We need a six-rotor crop-spraying drone for the contractors our dealers supply. They spray small wet plots where a tractor can't go, and two people move the machine between villages in a pickup. It has to carry 8 kg, which is 8 L of mix, and fly 7 minutes fully loaded. It must put out at least 2 L/min. Take-off weight has to stay under 25 kg, because above that the pilots need a different licence. Ready to fly it can be 2.2 m across. For transport it goes into a space 1.3 by 0.8 m and 0.65 m high, without tools.

They already own 22.2 V, 16 Ah packs (195 x 67 x 77 mm, 2 kg each) with chargers, so use those. Expect rain, pesticide mist and mud all day. Loaded landings go up to 3 g, and boots and stalks catch the spray tips, so a tip should take 30 N sideways. The pilot needs a view forward, at dusk too, and a warning of trees and poles. Bent landing gear and broken blades get changed at the field edge with hex keys and a small spanner.

We're planning 1,000 a year. Factory cost should come in under $2,800 without packs. We're a plastics moulder. The tooling money covers plain single-cavity moulds, and assembly is four people with hand tools, so nothing that needs carbon lay-up or long fitting work.

---

**What the weight asks for**

I set the budget at 16.56 kg with packs and an empty tank, so 24.56 kg loaded. Each rotor then hovers at 24.56 × 9.81 / 6 = 40 N. For gusts and climbing I design the arms for 117 N.

The open width and the fold both limit the propeller. I take 584 mm propellers on a 702 mm radius. Neighbouring rotors also stand 702 mm apart, which leaves 118 mm between tips. The swept width is 1,404 + 584 = 1,988 mm.

Ideal hover power at 40 N is about 315 W a rotor. At about 63% overall efficiency that is 500 W, or 3 kW for six. Two of the customers' packs in series give 44.4 V and 67 A. In parallel, the board and every arm lead would carry twice the current, so series wins. Seven minutes (0.12 h) takes 8 Ah of the 16.

At an estimated 3,700 rpm the hover torque is about 1.15 N m. A bought 180 rpm/V outrunner, rated 1.5 N m and 3 N m at peak, drives each propeller directly. There is no gearbox to buy or seal.

**Getting six arms into the pickup**

Folding the arms sideways is the first idea. The pivots sit 331 mm apart round the body, and each arm with its motor housing reaches about 420 mm past its pivot. At one level, neighbours run into each other. So the arms fold down about level pins.

The pivot lies 24 mm below the arm's axis. Lift therefore presses the upper faces of the joint together and pulls on the pin. At 117 N the moment is 117 × 0.371 = 43 N m. Over about 41 mm between pin and upper faces, that is 1.06 kN on the M5 pivot bolt. The two lugs, 4.1 mm thick at the pin, see 1,060 / (2 × 4.1 × 5) = 26 MPa in bearing, which glass-filled nylon can take. A hand-turned sleeve on an M40 x 3 thread wedges its cone round both halves and locks them.

Milled aluminium hinges would be stiffer, but that means 12,000 machined halves a year. The cost aim decides for PA6-GF30 mouldings, with bores and threads finished afterwards in jigs and on the lathe.

Folding down makes height the limit. The pivots stand 444 mm above the ground. The nozzles hang 235 mm below the arm axis, and I estimate that the front ones swing past the ground with only 6 mm to spare. Longer arms would need taller legs. The side arms stop at 65° on a pin, short of the skids; the other four go to 100°.

**Arms and body**

The outer arm is a bought carbon tube, 30 mm with a 1.5 mm wall. At the hinge it sees 117 × 305 / 912 mm³ = 39 MPa. The inner arm has to take screws from the body and the hinge, so it is a 6061-T6 extrusion with four thick lands inside. At the body wall it sees 117 × 531 / 1,370 mm³ = 45 MPa. Its octagonal outside keeps the hose clips and the antenna clamp from turning.

All six tubes plug into one PA6-GF30 body, moulded in a single cavity. Its sockets are formed by alternating shells that open up and down, so they need no slides. One jig drills them to 34 mm. An ASA canopy closes the top on a 3 mm sponge gasket squeezed to 2 mm.

Each motor stands on a die-cast A380 mount. The finned lid carries the speed controller and takes its heat, and the two halves clamp the carbon tube. The blades are moulded in glass-filled nylon and swing on posts of a milled 7075-T6 hub. A blade pulls about 2,400 N at 6,500 rpm, so a plate ties the two posts together at the top.

**Liquid, packs and legs**

The tank hangs between the legs, with the packs on top of it and under the body. Packs on the canopy would start at 556 mm and end at 633 mm. With 3 mm of plate and mat under them and a 14 mm antenna above, the 650 mm height is used up.

The tank is HDPE. Blow moulding makes thinner, quicker tanks, but 1,000 a year doesn't carry that tool, so it is rotationally moulded with a 3 mm wall. Screws in HDPE creep loose. The inserts therefore have 9 mm flush heads, and plate, bracket and clamps bear on brass instead of plastic.

The legs and skids are 18 x 1.5 mm tube, the skids in 6061-T6 and the legs in the stronger 7075-T6. At 3 g a leg takes 181 N. Splayed 20° and with 374 mm free below its socket, it bends to 181 × sin 20° × 374 / 296 mm³ = 78 MPa, even without help from the tank. Moulded clamps with pinch screws hold the legs, so a bent one comes out with a hex key. On the front legs, plain cable ties round the hoses and leads would have to be cut first, so the ties there are releasable and open by hand.

A bought diaphragm pump stands on four rubber buffers under the tank. A 12 mm hose feeds it from the sump, and 8 mm hoses run through a flow meter, up the front legs and along four arms. Four size 015 nozzles give 4 × 0.59 × √(3.5/3) = 2.55 L/min at 3.5 bar, so 8 L is gone in just over 3 minutes.

**Wiring**

Each pack has its own anti-spark plug, and a 150 A fuse lies in the link between the packs. Heavy leads go to a board in the body's central well, with a 35 A fuse for each arm. Power and signal wires run inside the arm tubes with slack at the hinge. A rubber bung closes the tube at the motor, and a grommet closes the hole into the well. The flight controller, power module and receiver sit on a deck above the board. A camera with two lamps looks forward from the nose, and a radar under the tank's front looks ahead.

**Building and servicing it**

Inserts, grommets and inner tubes go into the body first, then hinges, carbon tubes and motors. The legs and skids follow. The tank is dressed on the bench with pump, radar and battery plate, and hung from the leg clamps as one unit. Then come the board, deck, nose, nozzles and hoses. The canopy, propellers and packs are last.

At the field edge, packs slide in from the rear over a 12 mm lip and are strapped down. Two screws and the top plate free a pair of blades. Six screws open the canopy.

**Check against the brief**

- Payload of 8 kg and 8 L: met for room and thrust. I estimate 10.3 L to the brim, and hovering at 25.2 kg takes about 1.2 of the motors' rated 1.5 N m.
- Under 25 kg: missed on my present estimate. The budget gives 24.56 kg, but the pieces with wires and hoses add up to about 17.2 kg, which makes 25.2 kg loaded. A smaller fill would miss the 8 kg, so more than 0.2 kg, plus whatever stronger leg sockets, stronger skids and the other changes below add, must come out of the aircraft, first from the walls of the inner tubes and the cast motor mounts. How thin they can get, and whether that saves enough, has to be worked out, and it costs some stiffness. The first aircraft must be weighed.
- Seven minutes loaded: met by calculation with half the charge left; to be flown.
- At least 2 L/min: met, 2.55.
- Open width: met, 1,988 of 2,200 mm.
- Folded size: width met, 2 × (331 + 385 cos 65° + 92 sin 65°) = 1,154 of 1,300 mm. Height met, 566 of 650 mm at the antenna. Length is about 710 of 800 mm by estimate, to be measured. No tools are needed.
- Landing at 3 g: met by calculation for the legs, missed for their sockets, not shown for the skids. In a level landing a leg sees 78 MPa. When one end of a skid takes its whole side's load, the nearest leg gets 361 × 306 / 124 = 890 N, or 385 MPa by the same sum. That would bend 6061-T6 unless the tank braced it enough; 7075-T6 yields at about 450 MPa or more. The skid itself sees up to 361 × 182 / 296 mm³ = 222 MPa at that leg, too close to the 240 MPa at which 6061-T6 can yield, so a stronger skid has to be worked out. In a level landing the inboard inserts that hold the leg sockets see about 400 N each and are to be pull-tested. On one skid end they would see 400 × 890 / 181 = 1,970 N each, and 400 × 450 / 78 = 2,310 N before the leg yields, which is more than I trust M3 inserts in nylon to hold. Sockets and a fixing to the body that hold longer than the leg, so that a leg still bends first, have to be worked out. The tank's clamps, and the pinched joints that the skid's other leg pulls at with 890 − 361 = 529 N, are to be checked for the same landing.
- 30 N at a spray tip: met in the rod, 30 × 163 / 133 mm³ = 37 MPa. The nozzle's clip, the screws in the lid and the clamp on the arm are to be tested.
- Rain, mist and mud: to be tested. The well has open drains, so it sheds water and is not watertight. The board in it needs a protective coating, which isn't specified yet.
- Forward view and obstacle warning: fitted, to be tested at dusk.
- Customers' packs: met for size and voltage, two per aircraft. A pack with another plug needs a QS10-S, and its charger an adapter.
- Field repairs: met for blades, skids and legs, with hex keys and a small spanner, plus fresh thread lock on the blade and pinch screws. The ties on the front legs open by hand and are used again.
- $2,800: not costed. Parts and labour are to be priced before release.
- 1,000 a year from plain single-cavity moulds, with four people and hand tools: not shown. There is no carbon lay-up, but the hinge halves need side cores in their moulds. Whether the tooling money covers those, and the assembly hours, must be worked out.

Some weak spots stay open. The 6 mm under the folding nozzles disappears on rough ground or as the foam on the skids packs down, so the crew may have to lift the aircraft to fold it; longer legs or shorter drop rods would cure that and are still to be designed. Nothing measures battery current; the controller judges charge from voltage, so a current sensor should be added. There is no radar for height above the crop, and no wired stop button: disarming stops the motors, and pulling a main plug isolates the packs. Whether the pilots need either is still to be settled with the buyer.

I haven't yet drawn the weight saving, the stronger leg sockets or the stronger skids into the model below. I won't release it until these, and the open points above, are settled.

design.py (build123d, millimetres) builds the pieces and their assembly, and ends with product, the parts list, where each made piece names the folder of its shop programs. Its other words: bodies: what moves as one, the first standing still; joins: how the copies of a body hold; joints: a tree, each at 0 in the pose drawn; stops: copies that meet at the end of a range; order: each copy with the way it comes from, and how far; show: about six seconds of the product at work; slings: cloth or cord fast to two bodies; carries: the load of its use; yearly: how many are made in a year; spec: the ratings, loads, sizes and flows of such a product; drives: what moves each axis; tools: tool points with their payload; balances: it walks, flies, swims or balances; harnesses: wires and cables with their ends, holds and runs, cut to length. Part 1 of 4:

FILE: design.py
"""Agricultural spraying hexacopter, 8 L. The nose points to -y, the aircraft's left is +x."""

import functools
import math

from build123d import *


# Aircraft
ARM_Z = 468
ROTOR_R = 702
ARM_ANGLES = (0, 60, 120, 180, 240, 300)  # left, rear left, rear right, right, front right, front left
NOZZLE_ARMS = (0, 3, 4, 5)
DRAFT = 1
RIB_DRAFT = 0.6
M3_CLEAR, M4_CLEAR = 3.4, 4.5
M3_SEAT, M4_SEAT, INSERT_L = 4, 5.6, 6  # brass heat-set inserts

# Centre body, about the middle of the arm plane
BODY_QUARTER = [(170, 30), (134, 57), (111, 132.2), (59, 162.2)]
SOCKET_R, NOSE_Y = BODY_QUARTER[0][0], -BODY_QUARTER[-1][1]
BODY_TOP, BODY_CHINE, BODY_BOTTOM = 27, -28, -48
CHINE_ARM, CHINE_NOSE, CHINE_FLANK = 14, 10, 4  # how far the walls tuck in below the chine
BODY_WALL, RIB = 2.5, 1.6
WALL_ROUND, CELL_ROUND, FOOT_ROUND = BODY_WALL / 2, 1, 0.8  # inside corners of the well and bays, of the sockets' cells, and at the feet of ledges, ribs and bosses
TUBE_D, TUBE_CORNER, TUBE_FROM, TUBE_TO = 35, 4, 88, 320  # an octagon, measured across its flats
TUBE_BORE, LAND_R, LAND_HALF = 31.4, 13.3, 3  # four lands inside it carry the screws' threads
SOCKET_BORE, SPIGOT_D, SPIGOT_LEAD = 34, 33.9, 0.5  # both ends of the tube are turned to their sockets
SOCKET_D, SOCKET_RINGS = 38, (93, 138)  # a socket is a trough between these walls and a hood on either side, and needs no slide
ARM_PORT = 22  # a grommet shuts its end, and the tube drains overboard before it
WELL_R = 80  # central well
CELL_HALF, BAY_EDGE, GUTTER_Z = 20, 21.6, 7  # the two faces of the wall beside each socket, and the floor between wall and socket
BAY_RIBS, GRILLE_FROM, GRILLE_RIBS = (102, 119), 160, (-12, -4, 4, 12)
TUBE_SCREWS, TUBE_SEAT = ((103, -1), (127, -1), (146, 1)), 21.3  # radius, and from above or below
CANOPY_SCREW_R = 157
BOARD_Z, BOARD_SCREWS = -37, [(sx * 43, sy * 25) for sx in (1, -1) for sy in (1, -1)]
DECK_Z, DECK_SCREW_R = 28.5, 86
SMALL_PORT, DRAIN_D = 18, 4  # grommet holes and drains in the floor
PUMP_PORT, RADAR_PORT, GPS_PORT, MAIN_PORT = (0, -73), (0, -136), (-66, -38), (66, 38)
DRAINS = [(0, 84), (0, -56)]
AERIAL_AT, AERIAL_D = (128, 32), 6
NOSE_Z, NOSE_SCREWS = 23, ((22, 3), (-22, 3))
NOSE_PORT_Z, NOSE_PORT, NOSE_PANEL = 19, 10, 2
FUSE_Y, FUSE_SCREW, FUSE_SIZE, FUSE_EAR = 54, 15, (64, 20, 16), 2.5  # main fuse under the floor
CHIN_RIBS, CHIN_PITCH = 8, 13

# Canopy rows: y, the crown's height, the band's half width, the shoulder's height, the dome's half width
CANOPY_ROWS = [(0, 88, 57, 80.5, 133), (55, 83, 56, 75.5, 130), (110, 67.5, 53, 60.5, 117), (166, 38.5, 47, 34, 66)]
CANOPY_RIM, CANOPY_DECK, CANOPY_WALL, CANOPY_FOOT = 29, 42, 2, 31
CANOPY_CHEEK, BAND_END = [(68, -78), (142, -34), (142, 34), (68, 78)], 157.5
CANOPY_ROUND, CHEEK_CORNER, CANOPY_WELL_D = CANOPY_WALL / 2, 5, 8.6  # inside corners, the cheeks' corners and the screws' wells
GASKET_T, GASKET_W, SEAL_WASHER_T = 3, 4, 0.5  # the sponge is squeezed by a third

# Nose housing, deck and board
NOSE_W, NOSE_H, NOSE_DEPTH, NOSE_WALL, NOSE_TAB = 98, 28, 35, 2.5, 2.5
NOSE_DRAINS, NOSE_SEAL_Z, NOSE_SEAL_T, NOSE_SEAL_HOLE = (-10, 10), 1.3, 3, 3  # a bonded rubber plate closes the back
LAMP_X, LAMP_D, CAMERA_D, BEZEL_DEPTH = 34, 17, 13, 0.6
CAMERA_BOARD_Z, CAMERA_SCREWS = 22, ((18, 0), (-18, 0))
DECK_T, DECK_QUARTER = 2, [(70, 27), (52, 31), (52, 83), (34, 83), (30, 48)]
THROTTLES = ("GND", "M5", "M4", "M3", "M2", "M1", "M6", "PUMP")  # the board's header, from pin 1
MOTOR_AMPS, PHASE_AMPS, MAIN_AMPS = 19.2, 28, 117  # with all drives at their rated torque; a fully loaded hover takes 67 A
TERMINALS, TERMINAL_PINS, TERMINAL_PITCH, TERMINAL_HOLE = [polar(15, a) for a in (30, 150)], 5, 2.54, 1.5  # press-fit M5 terminals of the main leads, 250 A, and their pins a side
BOARD_T, BOARD_QUARTER = 2, [(74, 22), (61, 26), (53, 40), (56, 53), (18, 75), (8, 66)]

# Arm fold: x runs outward from the radius FOLD_R, z = 0 is the arm's axis
FOLD_R, PIVOT_X, PIVOT_Z, PIVOT_BORE = 328, 3, -24, 5.1
FOLD_ANGLE, SIDE_FOLD_ANGLE, SIDE_ARMS = 100, 65, (0, 3)  # a pin stops the side arms short of the skids
HEEL_R, HEEL_HALF, STOP_R, STOP_PIN_D = 11.5, 16.5, 9.5, 5
DISC_D, DISC_BORE, DISC_T, DISC_CONE = 12, 5.2, 0.6, 0.1  # two nested springs each side press with 1,000 N, which brakes the arm with 2.7 N m
DISC_STACK = 2 * DISC_T + DISC_CONE
COLLAR_D, COLLAR_BORE, COLLAR_L, COLLAR_RIBS = 52, 34, 14, 36
ROOT_D, ROOT_FROM, ROOT_RIM, FLANGE_X = 41, -62, 3, (-2, 10)
PASSAGE_D, PASSAGE_FLOOR = 32.3, -14.6  # for the lead; its floor shuts it off from the pivot
ROOT_SCREWS = (-50, -22)
LUG_IN, LUG_OUT, LUG_FROM, LUG_BOTTOM, FLANGE_TOP, CLIP_SEAT_Y = 18.1, 22.5, -15, -33, 25, 14
LUG_GUSSET, GUSSET_OUT = [(-11, -7), (1, -7), (1, -21.5)], 20.2  # from a lug's rear edge; under the barrel it leads the pivot's pull into the wall
THREAD_D, THREAD_PITCH, THREAD_FROM, NUT_FROM = 40, 3, 44, 50
CONE_D, TONGUE_TO, CONE_RIBS = (45, 42), 32, ((12, 16), (21, 24), (29, 32))  # the sleeve can run 2 further, which takes up 0.3 in diameter
KNUCKLE_D, KNUCKLE_TO, EYE_D, EYE_HALF = 36, 69, 14, 18.25
CORE_D, CORE_R, CORE_ANGLES, WEB_CORE = 2.8, 18.7, (-135, -110, -90, -70, -45), (11.5, -18.2)  # pins core the haunch along its neutral axis
KNUCKLE_RIVET_X, RIVET_D, RIVET_HOLE, RIVET_GRIP = 37.5, 3.2, 3.3, 4.8  # under the sleeve
SLEEVE_D, SLEEVE_X, SLEEVE_FLUTES, SLEEVE_TRAVEL = 50, (13, 47, 62), 30, 24
SPAR_D, SPAR_WALL, SPAR_FROM, SPAR_TO, SPAR_SEAT = 30, 1.5, 335, 665, 30.5
RIVET_SEAT = SPAR_D / 2 - SPAR_WALL + RIVET_GRIP
INNER_CLIP_R, OUTER_CLIP_R, CLIP_W, CLIP_WALL, CLIP_EAR, CLIP_BOSS = 223, 504, 7, 2, 3.5, 6.2
HOSE_D, CLIP_SCREW_DROP, HOSE_DROP = 8, 5, 13.5  # drops from the tube's skin
PINCH_HALF, PINCH_SLIT, PINCH_REACH, PINCH_WALL = 5, 2, 3.5, 3
BORE_STOCK = 0.6  # cored bores are drilled to size
MAST_R, MAST_D, MAST_FOOT, MAST_TOP, MAST_HEAD = 219, 13, 42, 84, 24
MAST_SEAT, MAST_STUD, MAST_BOLT_Z, MAST_BOLT_HOLE, PEG_X, PEG_D = 8, 16, 34, 3.1, 7, 3  # a cross bolt and two pegs fix the compass's heading
MAST_AERIAL = (16, 25, -6)  # the aerial's eye on the mast clamp

# Drive unit, about the rotor's axis on the arm plane; the arm comes in along -x
DRUM_D, MOUNT_TOP, LID_DEPTH, CAST_WALL, CAST_DRAFT, MOUNT_DECK = 71, 16, 13, 2, 2, 3
CLAMP_FROM, SNOUT_X, SNOUT_HALF, SNOUT_TOP = -83, 48, 20, 12
CLAMP_GAP, CLAMP_HEEL = 0.4, 14  # the lid bears only on its outer end and on the tube
MOUNT_RIVET_X, BUNG_X, BUNG_L, LEAD_D = -46, -72, 12, 8
CLAMP_SCREWS, CLAMP_EAR, CLAMP_FLANGE, CLAMP_HALF = [(x, s * 20) for x in (-77, -68) for s in (1, -1)], 7, 5, 24
LID_SCREWS, LID_TAP = [(21, 21), (21, -21)], 8
FIN_PITCH, FIN_H, ROD_SCREW = 5.5, 4, 11
LENS_HALF, LENS_H = 14, 10
SHUT_OFF = 4  # lean of the sleeve's end, where the dies shut on each other
DRAIN_X = -4.5 * FIN_PITCH  # lets out the rain that comes through the motor
MOTOR_PCD, MOTOR_PILOT, PHASE_HOLE = 32, 16, (0, -21)
BELL_D, BELL_TOP, SHAFT_D = 68, 45, 8
STATOR_D, STATOR_H, STATOR_Z, SLOTS, MAGNETS = 62, 15, 7.5, 24, 28
BEARING_D, BEARING_W, BEARING_Z = 16, 5, (1, 18)  # 688

# Propeller. Blade rows: x from the pivot, leading and trailing edge, thickness, edge land, pitch angle
PROP_D, BLADE_R, ROOT_HALF, ROOT_T, BUSH_D = 584, 22, 12, 12, 12
BLADE_ROWS = [(11, 11.6, -11.6, 11.6, 10.4, 0), (28, 12.5, -14.5, 5.8, 3.8, 7), (46, 15, -23, 4.6, 1.4, 19), (70, 18, -33, 4.3, 1.1, 21), (110, 17, -31, 3.9, 1, 15),
              (160, 14, -26, 3.4, 0.9, 11), (210, 10.5, -20.5, 2.8, 0.9, 8.7), (250, 6.5, -15.5, 2.1, 0.9, 7.5), (PROP_D / 2 - BLADE_R, 1, -11, 1.4, 0.9, 7)]
HUB_BASE, HUB_H, HUB_WAIST, HUB_WING, HUB_PLATE_T = 6, 20, (11, 14), 11, 3
HUB_SCREWS, HUB_SINK = [(sx * 5.5, sy * 9.5) for sx in (1, -1) for sy in (1, -1)], (6, 3)
POST_D, POST_ROUND, POST_TAP, THRUST_WASHER_T = 10, 1, 9.5, 1  # a blade pulls 2,400 N on its post at full speed
WAVE_D, WAVE_BORE, WAVE_T, WAVE_H = 21, 10.5, 0.6, 1.1  # the washer that brakes a blade, as it is fitted
PILOT_D, PILOT_H, POST_PLAY = 8, 2.8, 0.06  # each post ends in a reamed hole of the plate, which ties it to the other
BLADE_ANGLES = (-42, -30, -25, -35, -38, -48)

# Landing gear. Along a leg, heights count from the skid's axis.
SKID_X, SKID_Z, SKID_L, LEG_Y, LEG_SPLAY = 258, 20, 500, 62, 20
LEG_D, LEG_WALL, LEG_FROM, LEG_TO = 18, 1.5, 9, 418
FOAM_D, FOAM_FROM, FOAM_L, SKID_CAP_L = 40, 80, 164, 6
TEE_HALF, TEE_TOP, TEE_SCREW, TEE_D, TEE_SEAT = 16, 52, 44, 25, 12.7
SOCKET_L, SOCKET_PINCH, SOCKET_FLANGE = 52, (-44, -30), 4
SOCKET_SCREWS = [(x, s * 16.5) for x in (-21, 3) for s in (1, -1)]
TANK_CLAMP_AT, TANK_CLAMP_HALF, TANK_CLAMP_PINCH = 252, 18, (-8, 8)
LEDGE_SCREW_X, LEDGE_SCREW_Y, CLAMP_FOOT = 156, 17, 4
HOLDER_AT, PLUG_AT, PLUG_SCREW, PADDLE_T = 364, (34, 8), 21, 5  # the main socket's place is given from the holder's ring

# Drop nozzle, in the drive unit's frame
ROD_D, ROD_WALL, ROD_SEAT, ROD_TOP, ROD_END = 12.7, 1.5, 13, -26, -179
ROD_FLANGE_D, ROD_FLANGE_T, ROD_SOCKET_D, ROD_SOCKET_END, ROD_PIN_Z = 38, 3, 19, -72, -37
VALVE_Z, NOZZLE_CAP_Z, NOZZLE_TIP_Z, INLET_AT = ROD_END - 14, ROD_END - 33, ROD_END - 56, (0, -17, ROD_END + 4)

# Tank, in the aircraft's frame. Each lump is the hull of its points, grown by TANK_ROUND.
TANK_WALL, TANK_ROUND = 3, 8
LEDGE_Z, KEEL_Z, PLATE_Z = 234, 135, 289
SLOPE = ((161, 222), (56, 169))  # the V of the belly, in x and z
TANK_LUMPS = {  # with their mirror points
    "belly": [(162, -112, 226), (162, 84, 226), (120, -131, 226), (118, 104, 226), (161, -110, 222), (161, 83, 222), (56, -136, 169), (56, 118, 169)],
    "back": [(141, -120, 228), (141, 88, 225), (80, 140, 225), (50, -186, 238), (127, -116, 279), (127, 86, 279), (78, 130, 279), (50, -180, 276), (52, -138, 171), (52, 121, 171)],
    "keel": [(64, -150, 190), (64, 114, 186), (55, -145, 143), (55, 20, 143), (58, 108, 163)],
    "nose": [(62, -150, 232), (62, -252, 249), (36, -283, 254), (58, -124, 292), (58, -250, 272), (34, -280, 266), (54, -150, 229)],
}
TANK_SHOULDERS = [  # one of each on either side
    [(97, -122, 277), (126, -114, 277), (126, -30, 277), (97, -30, 277), (102, -120, 292), (122, -112, 292), (122, -42, 292), (102, -42, 292)],
    [(97, 38, 277), (126, 38, 277), (126, 85, 277), (97, 111, 277), (102, 50, 292), (122, 50, 292), (122, 83, 292), (102, 101, 292)],
]
TANK_BROW = [(120, -116, 276), (120, -120, 276), (50, -177, 275), (108, -120, 291), (50, -120, 291), (50, -140, 288)]
NECK_Y, NECK_Z, NECK_TILT, NECK_D, NECK_H = -221, 286.5, 9, 102, 33
SUMP_Y, SUMP_Z, SPOUT_D, SPOUT_L = -88, 122, 30, 19
NECK_WALL, NECK_SEAT, SPOUT_SEAT = 3.5, 86, 25  # both necks are welded into the tank
COIL_PITCH, COIL_H, COIL_W, COIL_FLANK, COIL_GROOVE, COIL_PLAY = 6, 1.5, 3, 0.6, 3.15, 0.4  # thread of neck and spout
NECK_COIL_Z, SPOUT_COIL_Z, RELIEF_W = 12, 5, 5
CAP_D, CAP_FROM, CAP_WALL, CAP_LOBES, VENT_D, VENT_H = 114, 7, 3, 12, 20, 7
SEAL_T, SEAL_SQUEEZE, SPONGE_SQUEEZE = 2, 0.3, 0.6
VENT_WALL, VENT_STEM, VENT_HOLE, VENT_HOLE_R = 2.5, 2.5, 1.5, 4  # an umbrella valve under the vent lets air in and no liquid out
SEAL_D, SEAL_BORE = 107, 90  # sprung into the groove behind the cap's thread
OUTLET_FROM, OUTLET_TO, PORT_D, PORT_PITCH = 2.5, 32, 13.16, 1.337  # G1/4
SHEET_T = 2
TANK_CLEAR, THICK_WASHER_T = 7, 1.6  # wide holes take up the tank's scatter
INSERT_HEAD_D, INSERT_HEAD_T, INSERT_HEAD_SEAT, PLATE_BOSS_D = 9, 1, 9.2, 12  # plate, bracket and clamps bear on the flush heads of the tank's inserts
TANK_INSERT_L = INSERT_L + INSERT_HEAD_T
PLATE_HALF, PLATE_SCREWS, PLATE_SLOTS = 87, [(s * 79, y) for s in (1, -1) for y in (-84, 90)], (-57, -17, 23, 63)
LIP_H, PAD_T = 12, 2  # the plate's ends are bent up against the pads of the packs
PACK_SIZE, PACK_X, PACK_Y, STRAP_Y, STRAP_W, STRAP_T = (67, 195, 77), 36.5, 3, PLATE_SLOTS[1::2], 20, 1.2
MAT_SIZE = (*PACK_SIZE[:2], 1)  # keeps a pack off the plate's edges and from sliding
RADAR_AT, RADAR_TILT, RADAR_SIZE, RADAR_DEPTH, RADAR_SCREW = (0, -213, 181), 15, 85, 26, 22
KEEL_SCREWS, RADAR_BRACKET_W, RADAR_BRACKET_FROM, RADAR_SHEET_T = [(22, -138), (-22, -138)], 60, -120, 3
BOSS_D, BOSS_H, BUFFER_D, BUFFER_H, BUFFER_STUD = 20, 6, 10, 10, 5  # the pump's rubber mounts stand on bosses outside the closed wall
PUMP_X, PUMP_Y, PUMP_AXIS, PUMP_PORT_Y = 118, -4, 28, -36
PUMP_FEET, PUMP_BRACKET_SCREWS, PUMP_BRACKET = (27, 22), (29, 52), (37, 60)  # half sizes

# Bought units
CONTROLLER_SIZE, POWER_MODULE_SIZE, RECEIVER_SIZE, MODULE_X = (48, 72.6, 22.8), (34.4, 53.4, 14.5), (34, 46, 13), 48
GPS_D, GPS_H = 62, 14.3
ESC_X, ESC_HALF, ESC_H = (-18, 38), 15, 9
MAIN_HALF, MAIN_PITCH, MAIN_TAIL, MAIN_EAR, MAIN_SOCKET_L, MAIN_PLUG_L = (16, 8), 15, 9, 5, 16, 22  # QS10
SUCTION_D, PUSH_IN, PUMP_MOUTH = 12, 14, 38
ELBOW_AT, ELBOW_ARM, METER_AT, METER_ARM, TEE_AT, TEE_ARM = 88, 27, -106, 27, -166, 24  # along the line of the pump's ports
OUTLET_DROP, OUTLET_ARM = 17.5, 30
SPLITTER_AT, SPLITTER_L, SPLITTER_D = 288, 40, 15


ADD, CUT, KEEP = Mode.ADD, Mode.SUBTRACT, Mode.INTERSECT
X, Y, Z = Vector(1, 0, 0), Vector(0, 1, 0), Vector(0, 0, 1)
BOTH = (1, -1)


def tan(angle):
    return math.tan(math.radians(angle))


def spun(points, angle):
    c, s = polar(1, angle)
    return [(x * c - y * s, x * s + y * c) for x, y in points]


def rect(x0, x1, y0, y1):
    return [(x0, y0), (x1, y0), (x1, y1), (x0, y1)]


def fours(x, y):
    return rect(-x, x, -y, y)


def octagon(flats):
    return [polar(flats / 2 / polar(1, 22.5)[0], a + 22.5) for a in range(0, 360, 45)]


def level(z, x=0, y=0):
    return Plane((x, y, z), X, Z)


def across(x=0):
    """A plane square to X, drawn in y and z."""
    return Plane((x, 0, 0), Y, X)


def side(y=0):
    """A plane square to Y, drawn in x and z; it looks toward -y."""
    return Plane((0, y, 0), X, -Y)


def facing(origin, way):
    return Plane(origin, z_dir=way)


def inset(points, by):
    """The polygon with its edges moved inward, all alike or each by its own amount."""
    edges = list(zip(points, points[1:] + points[:1]))
    hand = math.copysign(1, sum(a[0] * b[1] - a[1] * b[0] for a, b in edges))
    lines = []
    for (a, b), step in zip(edges, by if isinstance(by, list) else [by] * len(edges)):
        nx, ny = hand * (a[1] - b[1]) / math.dist(a, b), hand * (b[0] - a[0]) / math.dist(a, b)
        lines.append((nx, ny, nx * a[0] + ny * a[1] + step))
    return [((c * e - b * f) / (a * e - b * d), (a * f - c * d) / (a * e - b * d)) for (a, b, c), (d, e, f) in zip(lines[-1:] + lines, lines)]


def outline(points, plane=Plane.XY, r=0):
    with BuildSketch(plane) as sketch:
        with BuildLine():
            Polyline(*points, close=True)
        make_face()
        if r:
            fillet(sketch.vertices(), r)
    return sketch.sketch


def prism(points, plane, *heights, draft=0, r=0, mode=ADD):
    """Extrudes a polygon from the plane by each height; with draft it narrows as it goes."""
    if not draft:
        low, high = min(0, *heights), max(0, *heights)
        return extrude(outline(points, plane.offset(low), r), high - low, dir=plane.z_dir, mode=mode)
    leans = [(h, abs(h) * tan(draft)) for h in sorted((0, *heights))]
    return loft([outline(inset(points, lean), plane.offset(h), r and r - lean) for h, lean in leans], ruled=True, mode=mode)


def turned(profile, *planes, mode=ADD):
    """Revolves a profile of (radius, height) about the normal of each plane."""
    with BuildPart() as one:
        revolve(outline(profile, Plane.XZ), Axis.Z)
    return add([plane * one.part.solid() for plane in planes or [Plane.XY]], mode=mode)


def peg(d, heights, *planes, draft=0, mode=ADD):
    """A round boss on each plane, one way or both."""
    steps = sorted((0, *heights)) if isinstance(heights, tuple) else sorted((0, heights))
    steps = steps if draft else [steps[0], steps[-1]]
    return turned([(0, steps[0]), *((d / 2 - abs(h) * tan(draft), h) for h in steps), (0, steps[-1])], *planes, mode=mode)


def hole(d, heights, *planes, draft=0):
    """A round hole from each plane; with draft it widens as it goes."""
    return peg(d, heights, *planes, draft=-draft, mode=CUT)


def drilled(d, depth, *planes, mode=CUT):
    """A drilled hole under each plane, with the drill's point."""
    return turned([(0, 0), (d / 2, 0), (d / 2, -depth), (0, -depth - d / 2 / tan(59))], *planes, mode=mode)


def lead_in(d, *mouths, mode=CUT):
    """The moulded chamfer at the mouth of a bore."""
    return peg(d + 1.2, -1.2, *mouths, draft=45, mode=mode)


def tube(d, bore, length):
    with BuildPart() as part:
        with BuildSketch():
            Circle(d / 2)
            Circle(bore / 2, mode=CUT)
        extrude(amount=length)
    return part.part


def whole(quarter):
    half = quarter + [(-x, y) for x, y in reversed(quarter)]
    return half + [(x, -y) for x, y in reversed(half)]


BODY_PLAN = whole(BODY_QUARTER)
FLOOR_Z = BODY_BOTTOM + BODY_WALL


@functools.cache
def body_skin(wall=0.0):
    tuck = [CHINE_FLANK, CHINE_FLANK, CHINE_ARM, CHINE_NOSE, CHINE_ARM, CHINE_FLANK, CHINE_FLANK, CHINE_ARM] * 2
    lean = tan(RIB_DRAFT)
    top = (BODY_TOP + 1, wall - (BODY_TOP + 1) * lean) if wall else (BODY_TOP, BODY_TOP * lean)
    rows = [(BODY_BOTTOM + wall, [t * (1 - wall / 30) + wall for t in tuck]), (BODY_CHINE + wall / 4, wall - BODY_CHINE * lean), (0, wall), top]
    with BuildPart() as skin:
        loft([outline(inset(BODY_PLAN, by), level(z)) for z, by in rows], ruled=True)
    return skin.part


@functools.cache
def canopy_skin(wall=0.0):
    def section(y, crown, band, shoulder, half, proud=0.0):
        sink = wall * math.hypot(1, y / 300) - proud
        foot, edge = (half - 1.5 * sink, CANOPY_FOOT - sink / 5), (band + 4.5 - wall / 2, shoulder - sink)
        bulge = ((foot[0] + edge[0]) / 2, foot[1] + 0.64 * (edge[1] - foot[1]) + 0.3)
        step = (band - wall / 2, crown - sink - 3)
        with BuildSketch(side(y)) as sketch:
            with BuildLine():
                ThreePointArc((-step[0], step[1]), (0, crown - sink), step)
                Polyline((-foot[0], foot[1]), (-foot[0], 20), (foot[0], 20), foot)
                for s in BOTH:
                    Line((s * step[0], step[1]), (s * edge[0], edge[1]))
                    ThreePointArc(*((s * x, z) for x, z in (edge, bulge, foot)))
            make_face()
        return sketch.sketch

    rows = [(-y, *rest) for y, *rest in CANOPY_ROWS[:0:-1]] + CANOPY_ROWS
    rim, deck = CANOPY_RIM - bool(wall), CANOPY_DECK - wall
    ridge, valley = CANOPY_ROUND + CANOPY_WALL - wall, CANOPY_ROUND + wall
    with BuildPart() as cheeks:
        prism(inset(CANOPY_CHEEK, wall), level(38), 42, draft=30)
        fillet(cheeks.edges().filter_by(Plane.XY, reverse=True), CHEEK_CORNER - wall)
        loft([section(*row, proud=1.5) for row in rows], mode=KEEP)
        if wall:
            fillet(cheeks.faces().sort_by(Axis.Z)[-1].edges().filter_by_position(Axis.Z, CANOPY_DECK, math.inf), ridge)
        mirror(about=Plane.YZ)
    with BuildPart() as dome:
        loft([section(*row) for row in rows])
        prism(fours(SOCKET_R, BAND_END - wall), level(deck - 1), 50, draft=30, mode=KEEP)
        fillet(dome.edges().group_by(Axis.Z, tol_digits=1)[-1], ridge)  # the band's edges and feet
        fillet(dome.edges().group_by(Axis.Z, tol_digits=1)[-3], valley)
        if wall:
            hole(CANOPY_WELL_D + 1.5 * wall, 9, *(seat.offset(-wall - 1) for seat in CANOPY_SEATS), draft=10)
            fillet(dome.edges(Select.NEW).filter_by_position(Axis.Z, deck - 0.9, math.inf), ridge)  # the wells' feet, then the band's ends
            fillet(dome.edges().filter_by(lambda e: abs(e.center().X) < 1 and e.center().Z > deck), ridge)
        add(cheeks.part)
        if not wall:
            fillet(dome.edges(Select.NEW).filter_by_position(Axis.Z, deck + 2, math.inf), valley)
    with BuildPart() as skin:
        prism(inset(BODY_PLAN, wall), level(rim), deck - rim, draft=8, r=6 - wall)
        fillet(skin.edges().group_by(Axis.Z)[-1], ridge)
        add(dome.part)
        if not wall:
            fillet(skin.faces().filter_by(Plane.XY).sort_by(Axis.Z)[-1].inner_wires()[0].edges(), valley)
    return skin.part


DECK_SCREWS = [polar(DECK_SCREW_R, a) for a in (60, 120, 240, 300)]
CANOPY_SCREWS = [polar(CANOPY_SCREW_R, a) for a in ARM_ANGLES]
CANOPY_SEATS = [Plane((*p, CANOPY_DECK), (*p, 0), Z) for p in CANOPY_SCREWS]


def bay_cells():
    """The three pockets between two sockets, drawn along their middle line."""
    def edge(x):
        return x, x * tan(30) - BAY_EDGE / polar(1, 30)[0]

    corner = spun([(WELL_R + RIB, BAY_EDGE)], -30)[0]
    first, second = BAY_RIBS
    halves = [[(corner[0], -corner[1]), edge(first - RIB / 2)], [edge(first + RIB / 2), edge(second - RIB / 2)], [edge(second + RIB / 2), edge(SOCKET_R)]]
    cells = [half + [(x, -y) for x, y in reversed(half)] for half in halves]
    cells[0].append(((WELL_R + RIB) / polar(1, 30)[0], 0))
    return cells


SOCKETS = [Plane((*polar(SOCKET_R, a), 0), Z, (*polar(1, a), 0)) for a in ARM_ANGLES]
NOSE_HOLES = [(NOSE_PORT, facing((0, NOSE_Y, NOSE_PORT_Z), -Y))] + [(M3_CLEAR, facing((x, NOSE_Y, z), -Y)) for x, z in NOSE_SCREWS]
FLOOR_PORTS = [PUMP_PORT, RADAR_PORT, GPS_PORT, *((s * MAIN_PORT[0], MAIN_PORT[1]) for s in BOTH)]
TUBE_SCREW_SEATS = [facing((r, 0, s * TUBE_SEAT), Z * s) for r, s in TUBE_SCREWS]
PORT_WALL = facing(X * (WELL_R - BODY_TOP * tan(RIB_DRAFT)), (1, 0, -tan(RIB_DRAFT)))  # the well's face behind the first socket


def core(plan, mouth, tip):
    """The drafted room of a pocket in the body, between two heights."""
    with BuildPart() as room:
        prism(plan, level(mouth), tip - mouth)
        draft(room.faces().filter_by(Plane.XY, reverse=True), facing(Z * mouth, Z * (tip - mouth)), RIB_DRAFT)
    return room.part


def corners(room, mouth):
    """The edges of a pocket that are inside corners of the moulding: all but those of its mouth."""
    return room.edges().filter_by(lambda edge: abs(edge.center().Z - mouth) > 0.01)


@functools.cache
def socket_cells():
    """The first socket's cells that are open upward, and those that are open downward."""
    def inside(plan, face):
        def off_grille(edges):
            return [e for e in edges if abs(e.center().X - GRILLE_FROM) > 1]

        with BuildPart() as half_bore:
            add(core(plan, face, math.copysign(SOCKET_D / 2, -face)))
            fillet(off_grille(half_bore.edges().filter_by(Plane.XY, reverse=True)), CELL_ROUND)
            turned([(0, 0), (run_out, 0), (run_out, TUBE_FROM - 0.5), (cored, TUBE_FROM + 0.5), (cored, SOCKET_R), (0, SOCKET_R)], across(), mode=KEEP)
            fillet(half_bore.faces().sort_by(Axis.X)[0].edges(), CELL_ROUND)
        with BuildPart() as cell:
            add(core(plan, face, math.copysign(GUTTER_Z - BODY_WALL, -face)))
            fillet(off_grille(cell.edges().filter_by(Plane.XY, reverse=True)), CELL_ROUND)
            fillet(corners(cell, face).filter_by(Plane.XY), FOOT_ROUND)
            add(half_bore.part)
        return cell.part

    def outside(span, face):
        with BuildPart() as cell:
            add(core(rect(*span, RIB / 2, CELL_HALF), face, math.copysign(GUTTER_Z, face)))
            hole(SOCKET_D, 200, across())
            fillet(corners(cell, face), CELL_ROUND)
            mirror(about=Plane.XZ)
        return cell.part

    (ring_in, ring_out), (wall_in, wall_out) = ((r - BODY_WALL / 2, r + BODY_WALL / 2) for r in SOCKET_RINGS)
    start, stop, cored, run_out = WELL_R + RIB, SOCKET_R - BODY_WALL, (SOCKET_BORE - BORE_STOCK) / 2, (SOCKET_BORE + BORE_STOCK) / 2
    grille = [(x, y + s * RIB / 2) for y in GRILLE_RIBS for x, s in ((stop, -1), (GRILLE_FROM, -1), (GRILLE_FROM, 1), (stop, 1))]
    hood = rect(wall_out, stop, -CELL_HALF, CELL_HALF)
    with BuildPart() as dry:
        add([inside(rect(ring_out, wall_in, -CELL_HALF, CELL_HALF), BODY_TOP), outside((start, ring_in), BODY_TOP), outside((wall_out, stop + BODY_TOP * tan(RIB_DRAFT)), BODY_TOP)])
    with BuildPart() as wet:
        add([inside(rect(start, ring_in, -CELL_HALF, CELL_HALF), BODY_BOTTOM), inside(hood[:2] + grille + hood[2:], BODY_BOTTOM), outside((ring_out, wall_in), BODY_BOTTOM)])
    return dry.part, wet.part


def body_pocket(plan):
    """The well, or one cell of a bay."""
    with BuildPart() as pocket:
        add(core(plan, BODY_TOP, BODY_BOTTOM))
        add(body_skin(BODY_WALL), mode=KEEP)
        fillet(corners(pocket, BODY_TOP), WALL_ROUND)
    return pocket.part


@functools.cache
def chin_rib():
    """y = 0 is the face of the tail."""
    with BuildPart() as rib:
        loft([outline(rect(-w, w, -a, -b), level(z)) for z, w, a, b in ((BODY_CHINE, 2.2, 0.5, 2), (BODY_BOTTOM + 2, 1.6, 5, 10.5))])
    return rib.part


@functools.cache
def floor_boss(d, height):
    """A boss with a rounded foot, on a patch of the floor whose top is z = 0."""
    with BuildPart() as boss:
        peg(d + 3 * FOOT_ROUND, -1)
        peg(d, height, draft=DRAFT)
        fillet(boss.edges().filter_by(GeomType.CIRCLE).group_by(Axis.Z)[1].sort_by(SortBy.RADIUS)[0], FOOT_ROUND)
    return boss.part


def make_body(machined=True):
    seats = [Plane(Rot(0, 0, a) * seat.location) for seat in TUBE_SCREW_SEATS for a in ARM_ANGLES]
    legs = [level(BODY_BOTTOM, *p) for x, y in SOCKET_SCREWS for p in fours(LEG_TOP_X + x, LEG_Y + y)]
    posts = [level(CANOPY_DECK - CANOPY_WALL, *p) for p in CANOPY_SCREWS] + [level(DECK_Z, *p) for p in DECK_SCREWS]
    with BuildPart() as body:
        add(body_skin())
        add([Rot(0, 0, a) * Pos((k - (CHIN_RIBS - 1) / 2) * CHIN_PITCH, -NOSE_Y) * chin_rib() for a in (0, 180) for k in range(CHIN_RIBS)])
        fillet(body.edges(Select.NEW), FOOT_ROUND)
        with BuildPart(mode=CUT):
            add(body_pocket([polar(WELL_R / polar(1, 30)[0], a + 30) for a in ARM_ANGLES]))
            add([body_pocket(spun(cell, a + 30)) for a in ARM_ANGLES for cell in bay_cells()])
        add([Rot(0, 0, a) * cells for a in ARM_ANGLES for cells in socket_cells()], mode=CUT)
        with BuildPart():
            peg(10, SOCKET_BORE / 2 + 0.3 - TUBE_SEAT, *seats, draft=-DRAFT)
            for post in posts:
                peg(8, SOCKET_BORE / 2 + BORE_STOCK - post.origin.Z, post, draft=-DRAFT)
            add([level(FLOOR_Z, *p) * floor_boss(8.3, BOARD_Z - FLOOR_Z) for p in BOARD_SCREWS] + [p.offset(BODY_WALL) * floor_boss(8.5, 8) for p in legs])
        with BuildPart(mode=CUT):
            peg(11, 28, *seats, draft=-DRAFT)
            peg(M4_CLEAR, -6, *seats)
            peg(M3_SEAT, -INSERT_L - 2, *posts, *(level(BOARD_Z, *p) for p in BOARD_SCREWS))
            for post in posts:
                peg(3.7, TUBE_SEAT - post.origin.Z, post, draft=DRAFT)
            peg(M3_SEAT, INSERT_L + 2, *legs)
            peg(DRAIN_D, BODY_WALL, *(level(BODY_BOTTOM, *p) for p in DRAINS))
            peg(SMALL_PORT, BODY_WALL, *(level(BODY_BOTTOM, *p) for p in FLOOR_PORTS))
            peg(AERIAL_D, BODY_WALL, level(BODY_BOTTOM, *AERIAL_AT))
            peg(M3_CLEAR, BODY_WALL, *(level(BODY_BOTTOM, 0, FUSE_Y + s * FUSE_SCREW) for s in BOTH))
            for d, seat in NOSE_HOLES if machined else []:
                peg(d, -5, seat)
        if machined:
            drilled(SOCKET_BORE, SOCKET_R - TUBE_FROM + 2, *(seat.offset(1) for seat in SOCKETS))
            hole(ARM_PORT, WELL_R - SOCKET_R - 2, *SOCKETS)
    return body.part


def make_canopy():
    with BuildPart() as well:
        peg(CANOPY_WELL_D, 7, draft=-10)
        fillet(well.edges().sort_by(Axis.Z)[0], CANOPY_ROUND)
    with BuildPart() as canopy:
        add(canopy_skin())
        prism(rect(-5, 5, -NOSE_Y - 1, -NOSE_Y + 0.2), level(CANOPY_RIM), 2, draft=DRAFT)  # land of the gate
        add(canopy_skin(CANOPY_WALL), mode=CUT)
        add([seat * well.part for seat in CANOPY_SEATS], mode=CUT)
        hole(4, -CANOPY_WALL, *CANOPY_SEATS)
    return canopy.part


def make_canopy_gasket():
    with BuildPart() as gasket:
        prism(inset(BODY_PLAN, 0.3), Plane.XY, GASKET_T, r=5)
        prism(inset(BODY_PLAN, 0.3 + GASKET_W), Plane.XY, GASKET_T, r=5, mode=CUT)
    return gasket.part


def make_nose_housing():
    """Its open back lies on z = 0, and it looks along +z."""
    face = fours(NOSE_W / 2, NOSE_H / 2)
    with BuildPart() as room:
        prism(inset(face, NOSE_WALL), Plane.XY, NOSE_DEPTH - NOSE_WALL, draft=2, r=11 - NOSE_WALL)
        fillet(room.edges().group_by(Axis.Z)[-1], 1.5)
    with BuildPart() as nose:
        prism(face, Plane.XY, NOSE_DEPTH, draft=2, r=11)
        fillet(nose.edges().group_by(Axis.Z)[-1], 2)
        prism(fours(LAMP_X + 10, 9.9), level(NOSE_DEPTH), -BEZEL_DEPTH, draft=20, r=9.5, mode=CUT)
        prism([(-25, 10), (25, 10), (19, 16), (-19, 16)], Plane.XY, NOSE_DEPTH - 6, draft=2)
        prism(rect(-30, 30, -26, -9), Plane.XY, NOSE_TAB, draft=2, r=4)
        peg(CAMERA_D + 5, 5 + BEZEL_DEPTH, level(NOSE_DEPTH - BEZEL_DEPTH), draft=5)
        add(room.part, mode=CUT)
        peg(6, CAMERA_BOARD_Z + NOSE_WALL - NOSE_DEPTH, *(level(NOSE_DEPTH - NOSE_WALL, *p) for p in CAMERA_SCREWS), draft=DRAFT)
        hole(2.35, 10, *(level(CAMERA_BOARD_Z, *p) for p in CAMERA_SCREWS), draft=-RIB_DRAFT)
        hole(LAMP_D + 0.2, -NOSE_WALL, *(level(NOSE_DEPTH, s * LAMP_X) for s in BOTH), draft=DRAFT)
        hole(CAMERA_D + 0.2, -8, level(NOSE_DEPTH + 5), draft=DRAFT)
        hole(M3_CLEAR, NOSE_TAB, *(level(0, x, z - NOSE_Z) for x, z in NOSE_SCREWS))
        for x in NOSE_DRAINS:
            prism(rect(x - 2, x + 2, -27, -9), Plane.XY, 1, draft=20, mode=CUT)
    return nose.part


NOSE_SEAL_PLAN, NOSE_SEAL_ROUND = inset(fours(NOSE_W / 2, NOSE_H / 2), NOSE_WALL), 11 - NOSE_WALL


def make_nose_seal():
    with BuildPart() as seal:
        prism(NOSE_SEAL_PLAN, Plane.XY, NOSE_SEAL_T, r=NOSE_SEAL_ROUND)
        hole(NOSE_SEAL_HOLE, NOSE_SEAL_T, level(0, 0, NOSE_PORT_Z - NOSE_Z))
    return seal.part


def make_deck():
    with BuildPart() as deck:
        prism(whole(DECK_QUARTER), Plane.XY, DECK_T, r=5)
        hole(M3_CLEAR, DECK_T, *(level(0, *p) for p in DECK_SCREWS))
    return deck.part


def make_power_board():
    with BuildPart() as board:
        prism(whole(BOARD_QUARTER), Plane.XY, BOARD_T)
        hole(3.2, BOARD_T, *(level(0, *p) for p in BOARD_SCREWS))
        with BuildSketch(*(Plane((*p, 0), (*p, 0), Z) for p in TERMINALS)):
            with GridLocations(TERMINAL_PITCH, TERMINAL_PITCH, TERMINAL_PINS, TERMINAL_PINS):
                Circle(TERMINAL_HOLE / 2)
        extrude(amount=BOARD_T, mode=CUT)
    return board.part


def make_root_collar():
    with BuildPart() as collar:
        turned([(0, 0), (COLLAR_D / 2, 0), (COLLAR_D / 2 - 0.3, COLLAR_L - 2), (COLLAR_D / 2 - 2.5, COLLAR_L), (0, COLLAR_L)])
        prism(octagon(COLLAR_BORE), Plane.XY, COLLAR_L, r=TUBE_CORNER, mode=CUT)
        with BuildSketch(level(2)):
            with PolarLocations(COLLAR_D / 2, COLLAR_RIBS):
                Rectangle(2.4, 2)
        extrude(amount=COLLAR_L, mode=CUT)
    return collar.part


BUTT = facing(X * PIVOT_X, (1, 0, -tan(RIB_DRAFT)))  # where the two halves meet
PIVOT = Plane((PIVOT_X, 0, PIVOT_Z), X, -Y)
HEEL_FACE = -PIVOT_Z - ROOT_D / 2  # folded, the knuckle's heel lies on the root's underside
HEEL = spun([(0, HEEL_FACE), (-HEEL_R, HEEL_FACE)], FOLD_ANGLE)
HEEL_CORE = facing(PIVOT.from_local_coords((2, -7)), Y)
HAUNCH_CORES, WEB_CORES = [facing((-5, *polar(CORE_R, a)), X) for a in CORE_ANGLES], [facing((-5, s * WEB_CORE[0], WEB_CORE[1]), X) for s in BOTH]
STOP_PIN = PIVOT.shift_origin(PIVOT.from_local_coords(*spun([(-STOP_R, HEEL_FACE + STOP_PIN_D / 2)], FOLD_ANGLE - SIDE_FOLD_ANGLE)))
KNUCKLE_RIVETS = [facing((KNUCKLE_RIVET_X, s * RIVET_SEAT, 0), Y * s) for s in BOTH]
SPIGOTS = ((TUBE_FROM, SOCKET_R + 1), (TUBE_TO, FOLD_R + ROOT_FROM - 0.5))  # from each end of the tube to its shoulder
ROOT_SCREW_SEATS = [facing(X * x + way * TUBE_SEAT, way) for way in (Y, -Y, Z, -Z) for x in ROOT_SCREWS]


def tube_section():
    with BuildSketch() as hollow:
        Circle(TUBE_BORE / 2)
        with PolarLocations(LAND_R, 4):
            Rectangle(5, 2 * LAND_HALF, align=(Align.MIN, Align.CENTER), mode=CUT)
        fillet(hollow.vertices(), 0.6)
    with BuildSketch() as profile:
        add(outline(octagon(TUBE_D), r=TUBE_CORNER))
        add(hollow.sketch, mode=CUT)
    return profile.sketch


def make_inner_tube():
    r = SPIGOT_D / 2
    with BuildPart() as part:
        extrude(across(TUBE_FROM) * tube_section(), TUBE_TO - TUBE_FROM, dir=X)
        for tip, shoulder in SPIGOTS:
            lead = math.copysign(SPIGOT_LEAD, shoulder - tip)
            turned([(r - SPIGOT_LEAD, tip), (r, tip + lead), (r, shoulder), (TUBE_D, shoulder), (TUBE_D, tip)], across(), mode=CUT)
        hole(4, -10, *TUBE_SCREW_SEATS)
        hole(3, -10, *(facing(seat.origin + X * FOLD_R, seat.z_dir) for seat in ROOT_SCREW_SEATS))
    return part.part


def make_hinge_root(machined=True):
    back, front = FLANGE_X
    stop, bore = TUBE_TO - FOLD_R, (SOCKET_BORE - BORE_STOCK) / 2
    relief = EYE_D / 2 + 0.4
    pockets = [([(-13, -18.5), (-13, -12), (-5.5, -18.5)], 2.2), ([(-13, -9.8), (-13, -8), (-5.5, -6.5), (-1.5, -16), (-3.5, -17.8)], 2.2), ([(-3.6, -6.2), (7.5, -6.2), (7.5, -15.5), (0.2, -15.5)], 2.2),
               (rect(back + 2.5, front - 2.5, -4.6, 7.4), 2), (rect(back + 2.5, front - 2.5, 9, 16), 12), (rect(back + 2.5, front - 2.5, 17.6, 22.5), 4.5)]
    with BuildPart() as barrel:
        prism(octagon(ROOT_D), across(ROOT_FROM), back - ROOT_FROM + 1, r=TUBE_CORNER + 3)
        prism(octagon(ROOT_D + 1.4), across(ROOT_FROM), ROOT_RIM, r=TUBE_CORNER + 3.7)
    with BuildPart() as root:
        prism([(back, FLANGE_TOP), (back, -4), (LUG_FROM, -7), (LUG_FROM, LUG_BOTTOM), (front, LUG_BOTTOM), (front, FLANGE_TOP)], side(), LUG_OUT, -LUG_OUT, draft=RIB_DRAFT, r=2)
        for y0, y1 in ((-9.5, -1), (1, 9.5)):
            prism(rect(back + 2.5, front - 2.5, y0, y1), level(FLANGE_TOP), -8, draft=DRAFT, mode=CUT)
        for s in BOTH:  # the ribs between the pockets run out from the pivot
            for pocket, depth in pockets:
                prism(pocket, side(s * LUG_OUT), s * depth, draft=DRAFT, mode=CUT)
        prism([(LUG_FROM + x, z) for x, z in LUG_GUSSET], side(), GUSSET_OUT, -GUSSET_OUT, draft=RIB_DRAFT)
        prism(rect(ROOT_FROM, PIVOT_X, -LUG_IN, LUG_IN), Plane.XY, -34, draft=-RIB_DRAFT, mode=CUT)
        add(barrel.part)
        turned([(0, back), (ROOT_D / 2 - 0.2, back), (ROOT_D / 2 - 0.2, front - 2), (CONE_D[0] / 2 - 0.3, front - 1.5),
                (CONE_D[0] / 2, SLEEVE_X[0]), (CONE_D[1] / 2, TONGUE_TO), (LUG_IN - 1, TONGUE_TO + 0.8), (0, TONGUE_TO + 0.8)], across())
        peg(7, -2, *ROOT_SCREW_SEATS)
        peg(13, -3, *(facing((sum(ROOT_SCREWS) / 2, s * 21.5, 0), Y * s) for s in BOTH), draft=-10)
        # the tongue is the upper half of the barrel
        prism([(front, -3), (front + 2, -1), (TONGUE_TO + 1, -1), (TONGUE_TO + 1, -34), (front, -34)], side(), 30, -30, draft=-RIB_DRAFT, mode=CUT)
        prism(rect(PIVOT_X, TONGUE_TO + 1, -LUG_IN, LUG_IN), Plane.XY, -34, draft=-RIB_DRAFT, mode=CUT)
        with BuildPart(mode=CUT):
            peg(2 * LUG_IN, TONGUE_TO + 2, across())
            split(bisect_by=BUTT)
        prism(rect(-relief, 1, -LUG_IN - 0.17, LUG_IN + 0.17), level(PIVOT_Z + relief, PIVOT_X), -relief, draft=-RIB_DRAFT, mode=CUT)
        turned([(0, ROOT_FROM), (bore + 1, ROOT_FROM), (bore, ROOT_FROM + 1), (bore - 0.5, stop), (0, stop)], across(), mode=CUT)
        with BuildPart(mode=CUT):
            peg(PASSAGE_D, PIVOT_X + 1 - stop, across(stop), draft=RIB_DRAFT)
            prism(rect(-20, 20, PASSAGE_FLOOR, 20), across(stop), 20, draft=RIB_DRAFT, mode=KEEP)
        hole(PIVOT_BORE, (LUG_OUT, -LUG_OUT), PIVOT)
        hole(STOP_PIN_D, (LUG_OUT, -LUG_OUT), STOP_PIN)
        if machined:
            drilled(SOCKET_BORE, stop - ROOT_FROM + 0.3, facing(X * ROOT_FROM, -X))
            hole(M3_CLEAR, -6, *ROOT_SCREW_SEATS)
        hole(M3_SEAT, -7, *(level(FLANGE_TOP, sum(FLANGE_X) / 2, s * CLIP_SEAT_Y) for s in BOTH))
    return root.part

def make_hinge_knuckle(machined=True):
    """Its ribs are the lower half of the cone whose upper half is the root's tongue."""
    seat, bore = SPAR_FROM - FOLD_R, (SPAR_SEAT - BORE_STOCK) / 2
    eye, front = EYE_D / 2, FLANGE_X[1] + 0.3
    blend = [(CONE_D[0] / 2 + 2 - r, front + 2.4 - x) for r, x in (polar(2.4, a) for a in (90, 65, 40, 15))]
    with BuildPart() as half_cone:
        turned([(0, SLEEVE_X[0]), (21, SLEEVE_X[0]), (21, 17), (18.5, TONGUE_TO - 1), (0, TONGUE_TO - 1)], across())  # the haunch leads the pivot's pull along the barrel
        prism(rect(0, TONGUE_TO, -25, -11), side(), 24, -24, draft=RIB_DRAFT, mode=KEEP)
        prism(rect(0, SLEEVE_X[0] + 1, -25, -5), side(), 17.6, -17.6, draft=RIB_DRAFT)
        for start, end in CONE_RIBS:
            prism(rect(start, end, -25, -2), side(), 24, -24, draft=RIB_DRAFT)
        turned([(0, 1), (CONE_D[0] / 2 - 0.3, 1), (CONE_D[0] / 2, SLEEVE_X[0]), (CONE_D[1] / 2, TONGUE_TO), (0, TONGUE_TO + 1)], across(), mode=KEEP)
    with BuildPart() as web:  # from the barrel round the eye to the heel; its front blends into the cone
        prism([*HEEL, (HEEL[1][0] + 4.5, HEEL[1][1]), (eye + 0.6, -2), (eye + 3, 0), (eye + 3, 13), (1.2, 13), (1.2, 0)], PIVOT, HEEL_HALF, -HEEL_HALF, draft=RIB_DRAFT)
        turned([(0, -10), (50, -10), (50, front - 0.4), *blend, (0, front + 2)], across(), mode=KEEP)
    with BuildPart() as knuckle:
        thread = [(KNUCKLE_D / 2, THREAD_FROM - 1), (THREAD_D / 2, THREAD_FROM), (THREAD_D / 2, SLEEVE_X[2] - 1), (KNUCKLE_D / 2, SLEEVE_X[2])]
        turned([(0, 0), (KNUCKLE_D / 2, 0), *thread, (KNUCKLE_D / 2, KNUCKLE_TO - 1), (KNUCKLE_D / 2 - 1, KNUCKLE_TO), (0, KNUCKLE_TO)], across())
        add(half_cone.part)
        split(bisect_by=BUTT)
        peg(EYE_D, (EYE_HALF, -EYE_HALF), PIVOT, draft=RIB_DRAFT)
        add(web.part)
        peg(CORE_D, CONE_RIBS[0][1] + 6.5, *HAUNCH_CORES, draft=RIB_DRAFT, mode=CUT)
        peg(CORE_D, front + 3, *WEB_CORES, draft=RIB_DRAFT, mode=CUT)
        hole(CORE_D - 0.4, (EYE_HALF, -EYE_HALF), HEEL_CORE, draft=RIB_DRAFT)
        peg(7, -2, *KNUCKLE_RIVETS, draft=-10)
        turned([(0, PIVOT_X - 1), (bore - 0.95, PIVOT_X - 1), (bore - 0.7, seat), (bore, KNUCKLE_TO - 1), (bore + 0.9, KNUCKLE_TO), (0, KNUCKLE_TO)], across(), mode=CUT)
        hole(4.5, (EYE_HALF, -EYE_HALF), PIVOT, draft=RIB_DRAFT)
        if machined:
            drilled(SPAR_SEAT, KNUCKLE_TO - seat, across(KNUCKLE_TO))
            hole(PIVOT_BORE, (LUG_OUT, -LUG_OUT), PIVOT)
            hole(RIVET_HOLE, -5, *KNUCKLE_RIVETS)
    return knuckle.part


def make_lock_sleeve(machined=True):
    """It screws along the knuckle and wedges its cone over the root's tongue."""
    mouth, waist, tail = SLEEVE_X
    core = (THREAD_D - THREAD_PITCH) / 2
    with BuildPart() as sleeve:
        turned([(CONE_D[0] / 2 - (CONE_D[0] - CONE_D[1]) / 2 / (TONGUE_TO - mouth), mouth + 1), (CONE_D[0] / 2 + 0.7, mouth), (SLEEVE_D / 2 + 0.5, mouth), (SLEEVE_D / 2 - 0.3, waist), (22.6, tail - 2), (22, tail), (core - 0.3, tail), (core - 0.1, NUT_FROM), (CONE_D[1] / 2 - 0.25, NUT_FROM - 1.5), (CONE_D[1] / 2 - 0.05, TONGUE_TO + 1), (CONE_D[1] / 2, TONGUE_TO)], across())
        flute = loft([outline(rect(SLEEVE_D / 2 - 1, SLEEVE_D / 2 + high, -half, half), across(x)) for x, high, half in ((mouth, 1.3, 1.6), (waist - 1, 0.7, 1.2))], mode=Mode.PRIVATE)
        add([flute.rotate(Axis.X, 360 * k / SLEEVE_FLUTES) for k in range(SLEEVE_FLUTES)])
        if machined:
            hole(THREAD_D, tail - mouth, across(mouth))
    return sleeve.part


def faceted(flats, heights, draft=0, mode=ADD):
    """Like a peg, but with the inner tube's outline."""
    return prism(octagon(flats), Plane.XY, *heights, draft=draft, r=TUBE_CORNER + (flats - TUBE_D) / 2, mode=mode)


def hose_clip(d, form):
    """A slit ring round a tube along z; its two legs run along +x and close round the hose."""
    eye, screw = level(0, d / 2 + HOSE_DROP), facing((d / 2 + CLIP_SCREW_DROP, 0, 0), Y)
    with BuildPart() as clip:
        form(d + 2 * CLIP_WALL, (CLIP_W / 2, -CLIP_W / 2), draft=DRAFT)
        peg(HOSE_D + 3.6, (CLIP_W / 2, -CLIP_W / 2), eye, draft=DRAFT)
        prism(rect(d / 2, d / 2 + HOSE_DROP - 3, -CLIP_EAR, CLIP_EAR), Plane.XY, CLIP_W / 2, -CLIP_W / 2, draft=RIB_DRAFT)
        peg(5, -CLIP_BOSS, screw)
        form(d, (CLIP_W, -CLIP_W), draft=-RIB_DRAFT, mode=CUT)
        hole(HOSE_D, (CLIP_W, -CLIP_W), eye, draft=RIB_DRAFT)
        prism(rect(0, d + HOSE_DROP, -0.6, 0.6), Plane.XY, CLIP_W, -CLIP_W, draft=-RIB_DRAFT, mode=CUT)
        hole(2.4, CLIP_EAR, screw)
        hole(1.75, -CLIP_BOSS, screw)
    return clip.part


def make_inner_hose_clip():
    return hose_clip(TUBE_D, faceted)


def make_outer_hose_clip():
    return hose_clip(SPAR_D, peg)


def pinch_x(d):
    return d / 2 + PINCH_WALL + PINCH_REACH


def pinch_sleeve(d, low, high, screws, sides=(1,)):
    """The solid of a clamp for a tube along z, with a pair of ears at each screw."""
    with BuildPart() as sleeve:
        peg(d + 2 * PINCH_WALL, high - low, level(low))
        prism(rect(-d, d, low, high), side(), d, -d, draft=DRAFT, mode=KEEP)
        for z in screws:
            for s in sides:
                prism(rect(s * (d / 2 - 3), s * (pinch_x(d) + 4.5), z - 4.5, z + 4.5), side(), PINCH_HALF, -PINCH_HALF, draft=DRAFT, r=4)
    return sleeve.part


def pinch_room(d, mouth, tip, screws, machined, sides=(1,), slit_to=None):
    """What is cut from such a clamp: bore, slit, and for each screw a clear hole and an insert's seat."""
    with BuildPart() as room:
        peg(d if machined else d - BORE_STOCK, tip - mouth, level(mouth), draft=0 if machined else RIB_DRAFT)
        lead_in(d, facing(Z * mouth, Z * (mouth - tip)), mode=ADD)
        reach = [s * (pinch_x(d) + 6) for s in sides]
        prism(rect(min(0, *reach), max(0, *reach), -PINCH_SLIT / 2, PINCH_SLIT / 2), level(mouth), (tip if slit_to is None else slit_to) - mouth, draft=RIB_DRAFT)
        for axis in (facing((s * pinch_x(d), 0, z), Y) for z in screws for s in sides):
            peg(M3_CLEAR, PINCH_HALF, axis)
            peg(M3_SEAT, -PINCH_HALF, axis)
    return room.part


MAST_RING, MAST_RING_HALF = Plane((0, 0, 0), -Z, X), 8
MAST_BOLT_SEATS = [facing((0, s * (MAST_D / 2 + 0.3), MAST_BOLT_Z), Y * s) for s in BOTH]


def mast_ring_room():
    """The octagon and the slit of the mast clamp's ring, which one slide forms."""
    with BuildPart() as room:
        faceted(TUBE_D, [2 * MAST_RING_HALF], draft=-RIB_DRAFT)
        prism(rect(0, pinch_x(TUBE_D) + 6, -0.8, 0.8), Plane.XY, 2 * MAST_RING_HALF, draft=-RIB_DRAFT)
    return MAST_RING.offset(-MAST_RING_HALF) * room.part


def make_mast_clamp(machined=True):
    x, y, z = MAST_AERIAL
    with BuildPart() as tab:
        prism([(-7, 15), (7, 15), (7, 19), (x + 6, 19.5), (x + 5.5, y + 4), (x + 3, y + 6), (-3, y + 6)], level(z), -1, BODY_WALL + 1)
        prism(rect(-9, x + 8, z - 0.1, z + BODY_WALL + 0.1), side(15), -y, draft=RIB_DRAFT, mode=KEEP)
    with BuildPart() as ring:
        faceted(TUBE_D + 2 * PINCH_WALL + 0.4, (MAST_RING_HALF, -MAST_RING_HALF))
        prism(fours(TUBE_D, MAST_RING_HALF), side(), TUBE_D, -TUBE_D, draft=DRAFT, mode=KEEP)
        prism(rect(TUBE_D / 2, pinch_x(TUBE_D) + 4.5, -4.5, 4.5), side(), PINCH_HALF, -PINCH_HALF, draft=DRAFT, r=4)
        for d, s in zip((M3_CLEAR, M3_SEAT), BOTH):
            hole(d, s * PINCH_HALF, facing(X * pinch_x(TUBE_D), Y))
    with BuildPart() as clamp:
        add(MAST_RING * ring.part)
        peg(MAST_D, 19 - MAST_FOOT, level(MAST_FOOT))
        peg(7, -2, *MAST_BOLT_SEATS, draft=-10)
        add(tab.part)
        add(mast_ring_room(), mode=CUT)
        hole(MAST_SEAT - BORE_STOCK, -MAST_STUD - 4, level(MAST_FOOT), draft=-DRAFT)
        if machined:
            drilled(MAST_SEAT, MAST_STUD + 1, level(MAST_FOOT))
            hole(MAST_BOLT_HOLE, -MAST_D - 1, MAST_BOLT_SEATS[0])
            hole(AERIAL_D, (-1, BODY_WALL + 1), level(z, x, y))
    return clamp.part


MAST_L = MAST_TOP - MAST_FOOT
MAST_SPIGOT = MAST_SEAT - 0.05
MAST_PROFILE = [(MAST_SPIGOT / 2 - 1, -MAST_STUD), (MAST_SPIGOT / 2, 1 - MAST_STUD), (MAST_SPIGOT / 2, 0), (MAST_D / 2, 0), (MAST_D / 2, MAST_L - 8), (MAST_HEAD / 2, MAST_L - 2.5), (MAST_HEAD / 2, MAST_L)]
MAST_CROSS_HOLE, PEG_HOLES = facing((0, MAST_SPIGOT / 2, MAST_BOLT_Z - MAST_FOOT), Y), [level(MAST_L, s * PEG_X) for s in BOTH]


def make_mast():
    with BuildPart() as mast:
        turned([(0, -MAST_STUD), *MAST_PROFILE, (0, MAST_L)])
        hole(MAST_BOLT_HOLE, -MAST_SEAT, MAST_CROSS_HOLE)
        drilled(PEG_D + 0.1, PEG_D, *PEG_HOLES)
    return mast.part


CLAMP_TIP = CLAMP_FROM - (SPAR_D / 2 + CAST_WALL) * tan(SHUT_OFF)
MOUNT_RIVET = level(RIVET_SEAT, MOUNT_RIVET_X)


def drive_shell(height, wall=0.0, floor=0.0):
    """Drum, lamp snout and half sleeve of the split housing, above z = 0 or below it."""
    way = math.copysign(1, height)
    with BuildPart() as shell:
        peg(DRUM_D - 2 * wall, height - way * floor, draft=CAST_DRAFT)
        prism(inset(rect(10, SNOUT_X, -SNOUT_HALF, SNOUT_HALF), wall), Plane.XY, min(height, SNOUT_TOP) - way * wall, draft=CAST_DRAFT, r=4 - wall)
        with BuildPart():
            if wall:
                stop = SPAR_TO - ROTOR_R
                turned([(0, CLAMP_FROM - 2), (SPAR_D / 2, CLAMP_FROM - 2), (SPAR_D / 2, stop), (SPAR_D / 2 - 2, stop + 0.1), (10.5, stop + 7), (0, stop + 8)], across())
            else:
                turned([(0, CLAMP_TIP - 1), (SPAR_D / 2 + CAST_WALL, CLAMP_TIP - 1), (SPAR_D / 2 + CAST_WALL, -36), (12.5, -29), (0, -29)], across())
            prism(rect(CLAMP_TIP - wall, 0, -50, 50), Plane.XY, way * 30, draft=SHUT_OFF, mode=KEEP)
    return shell.part
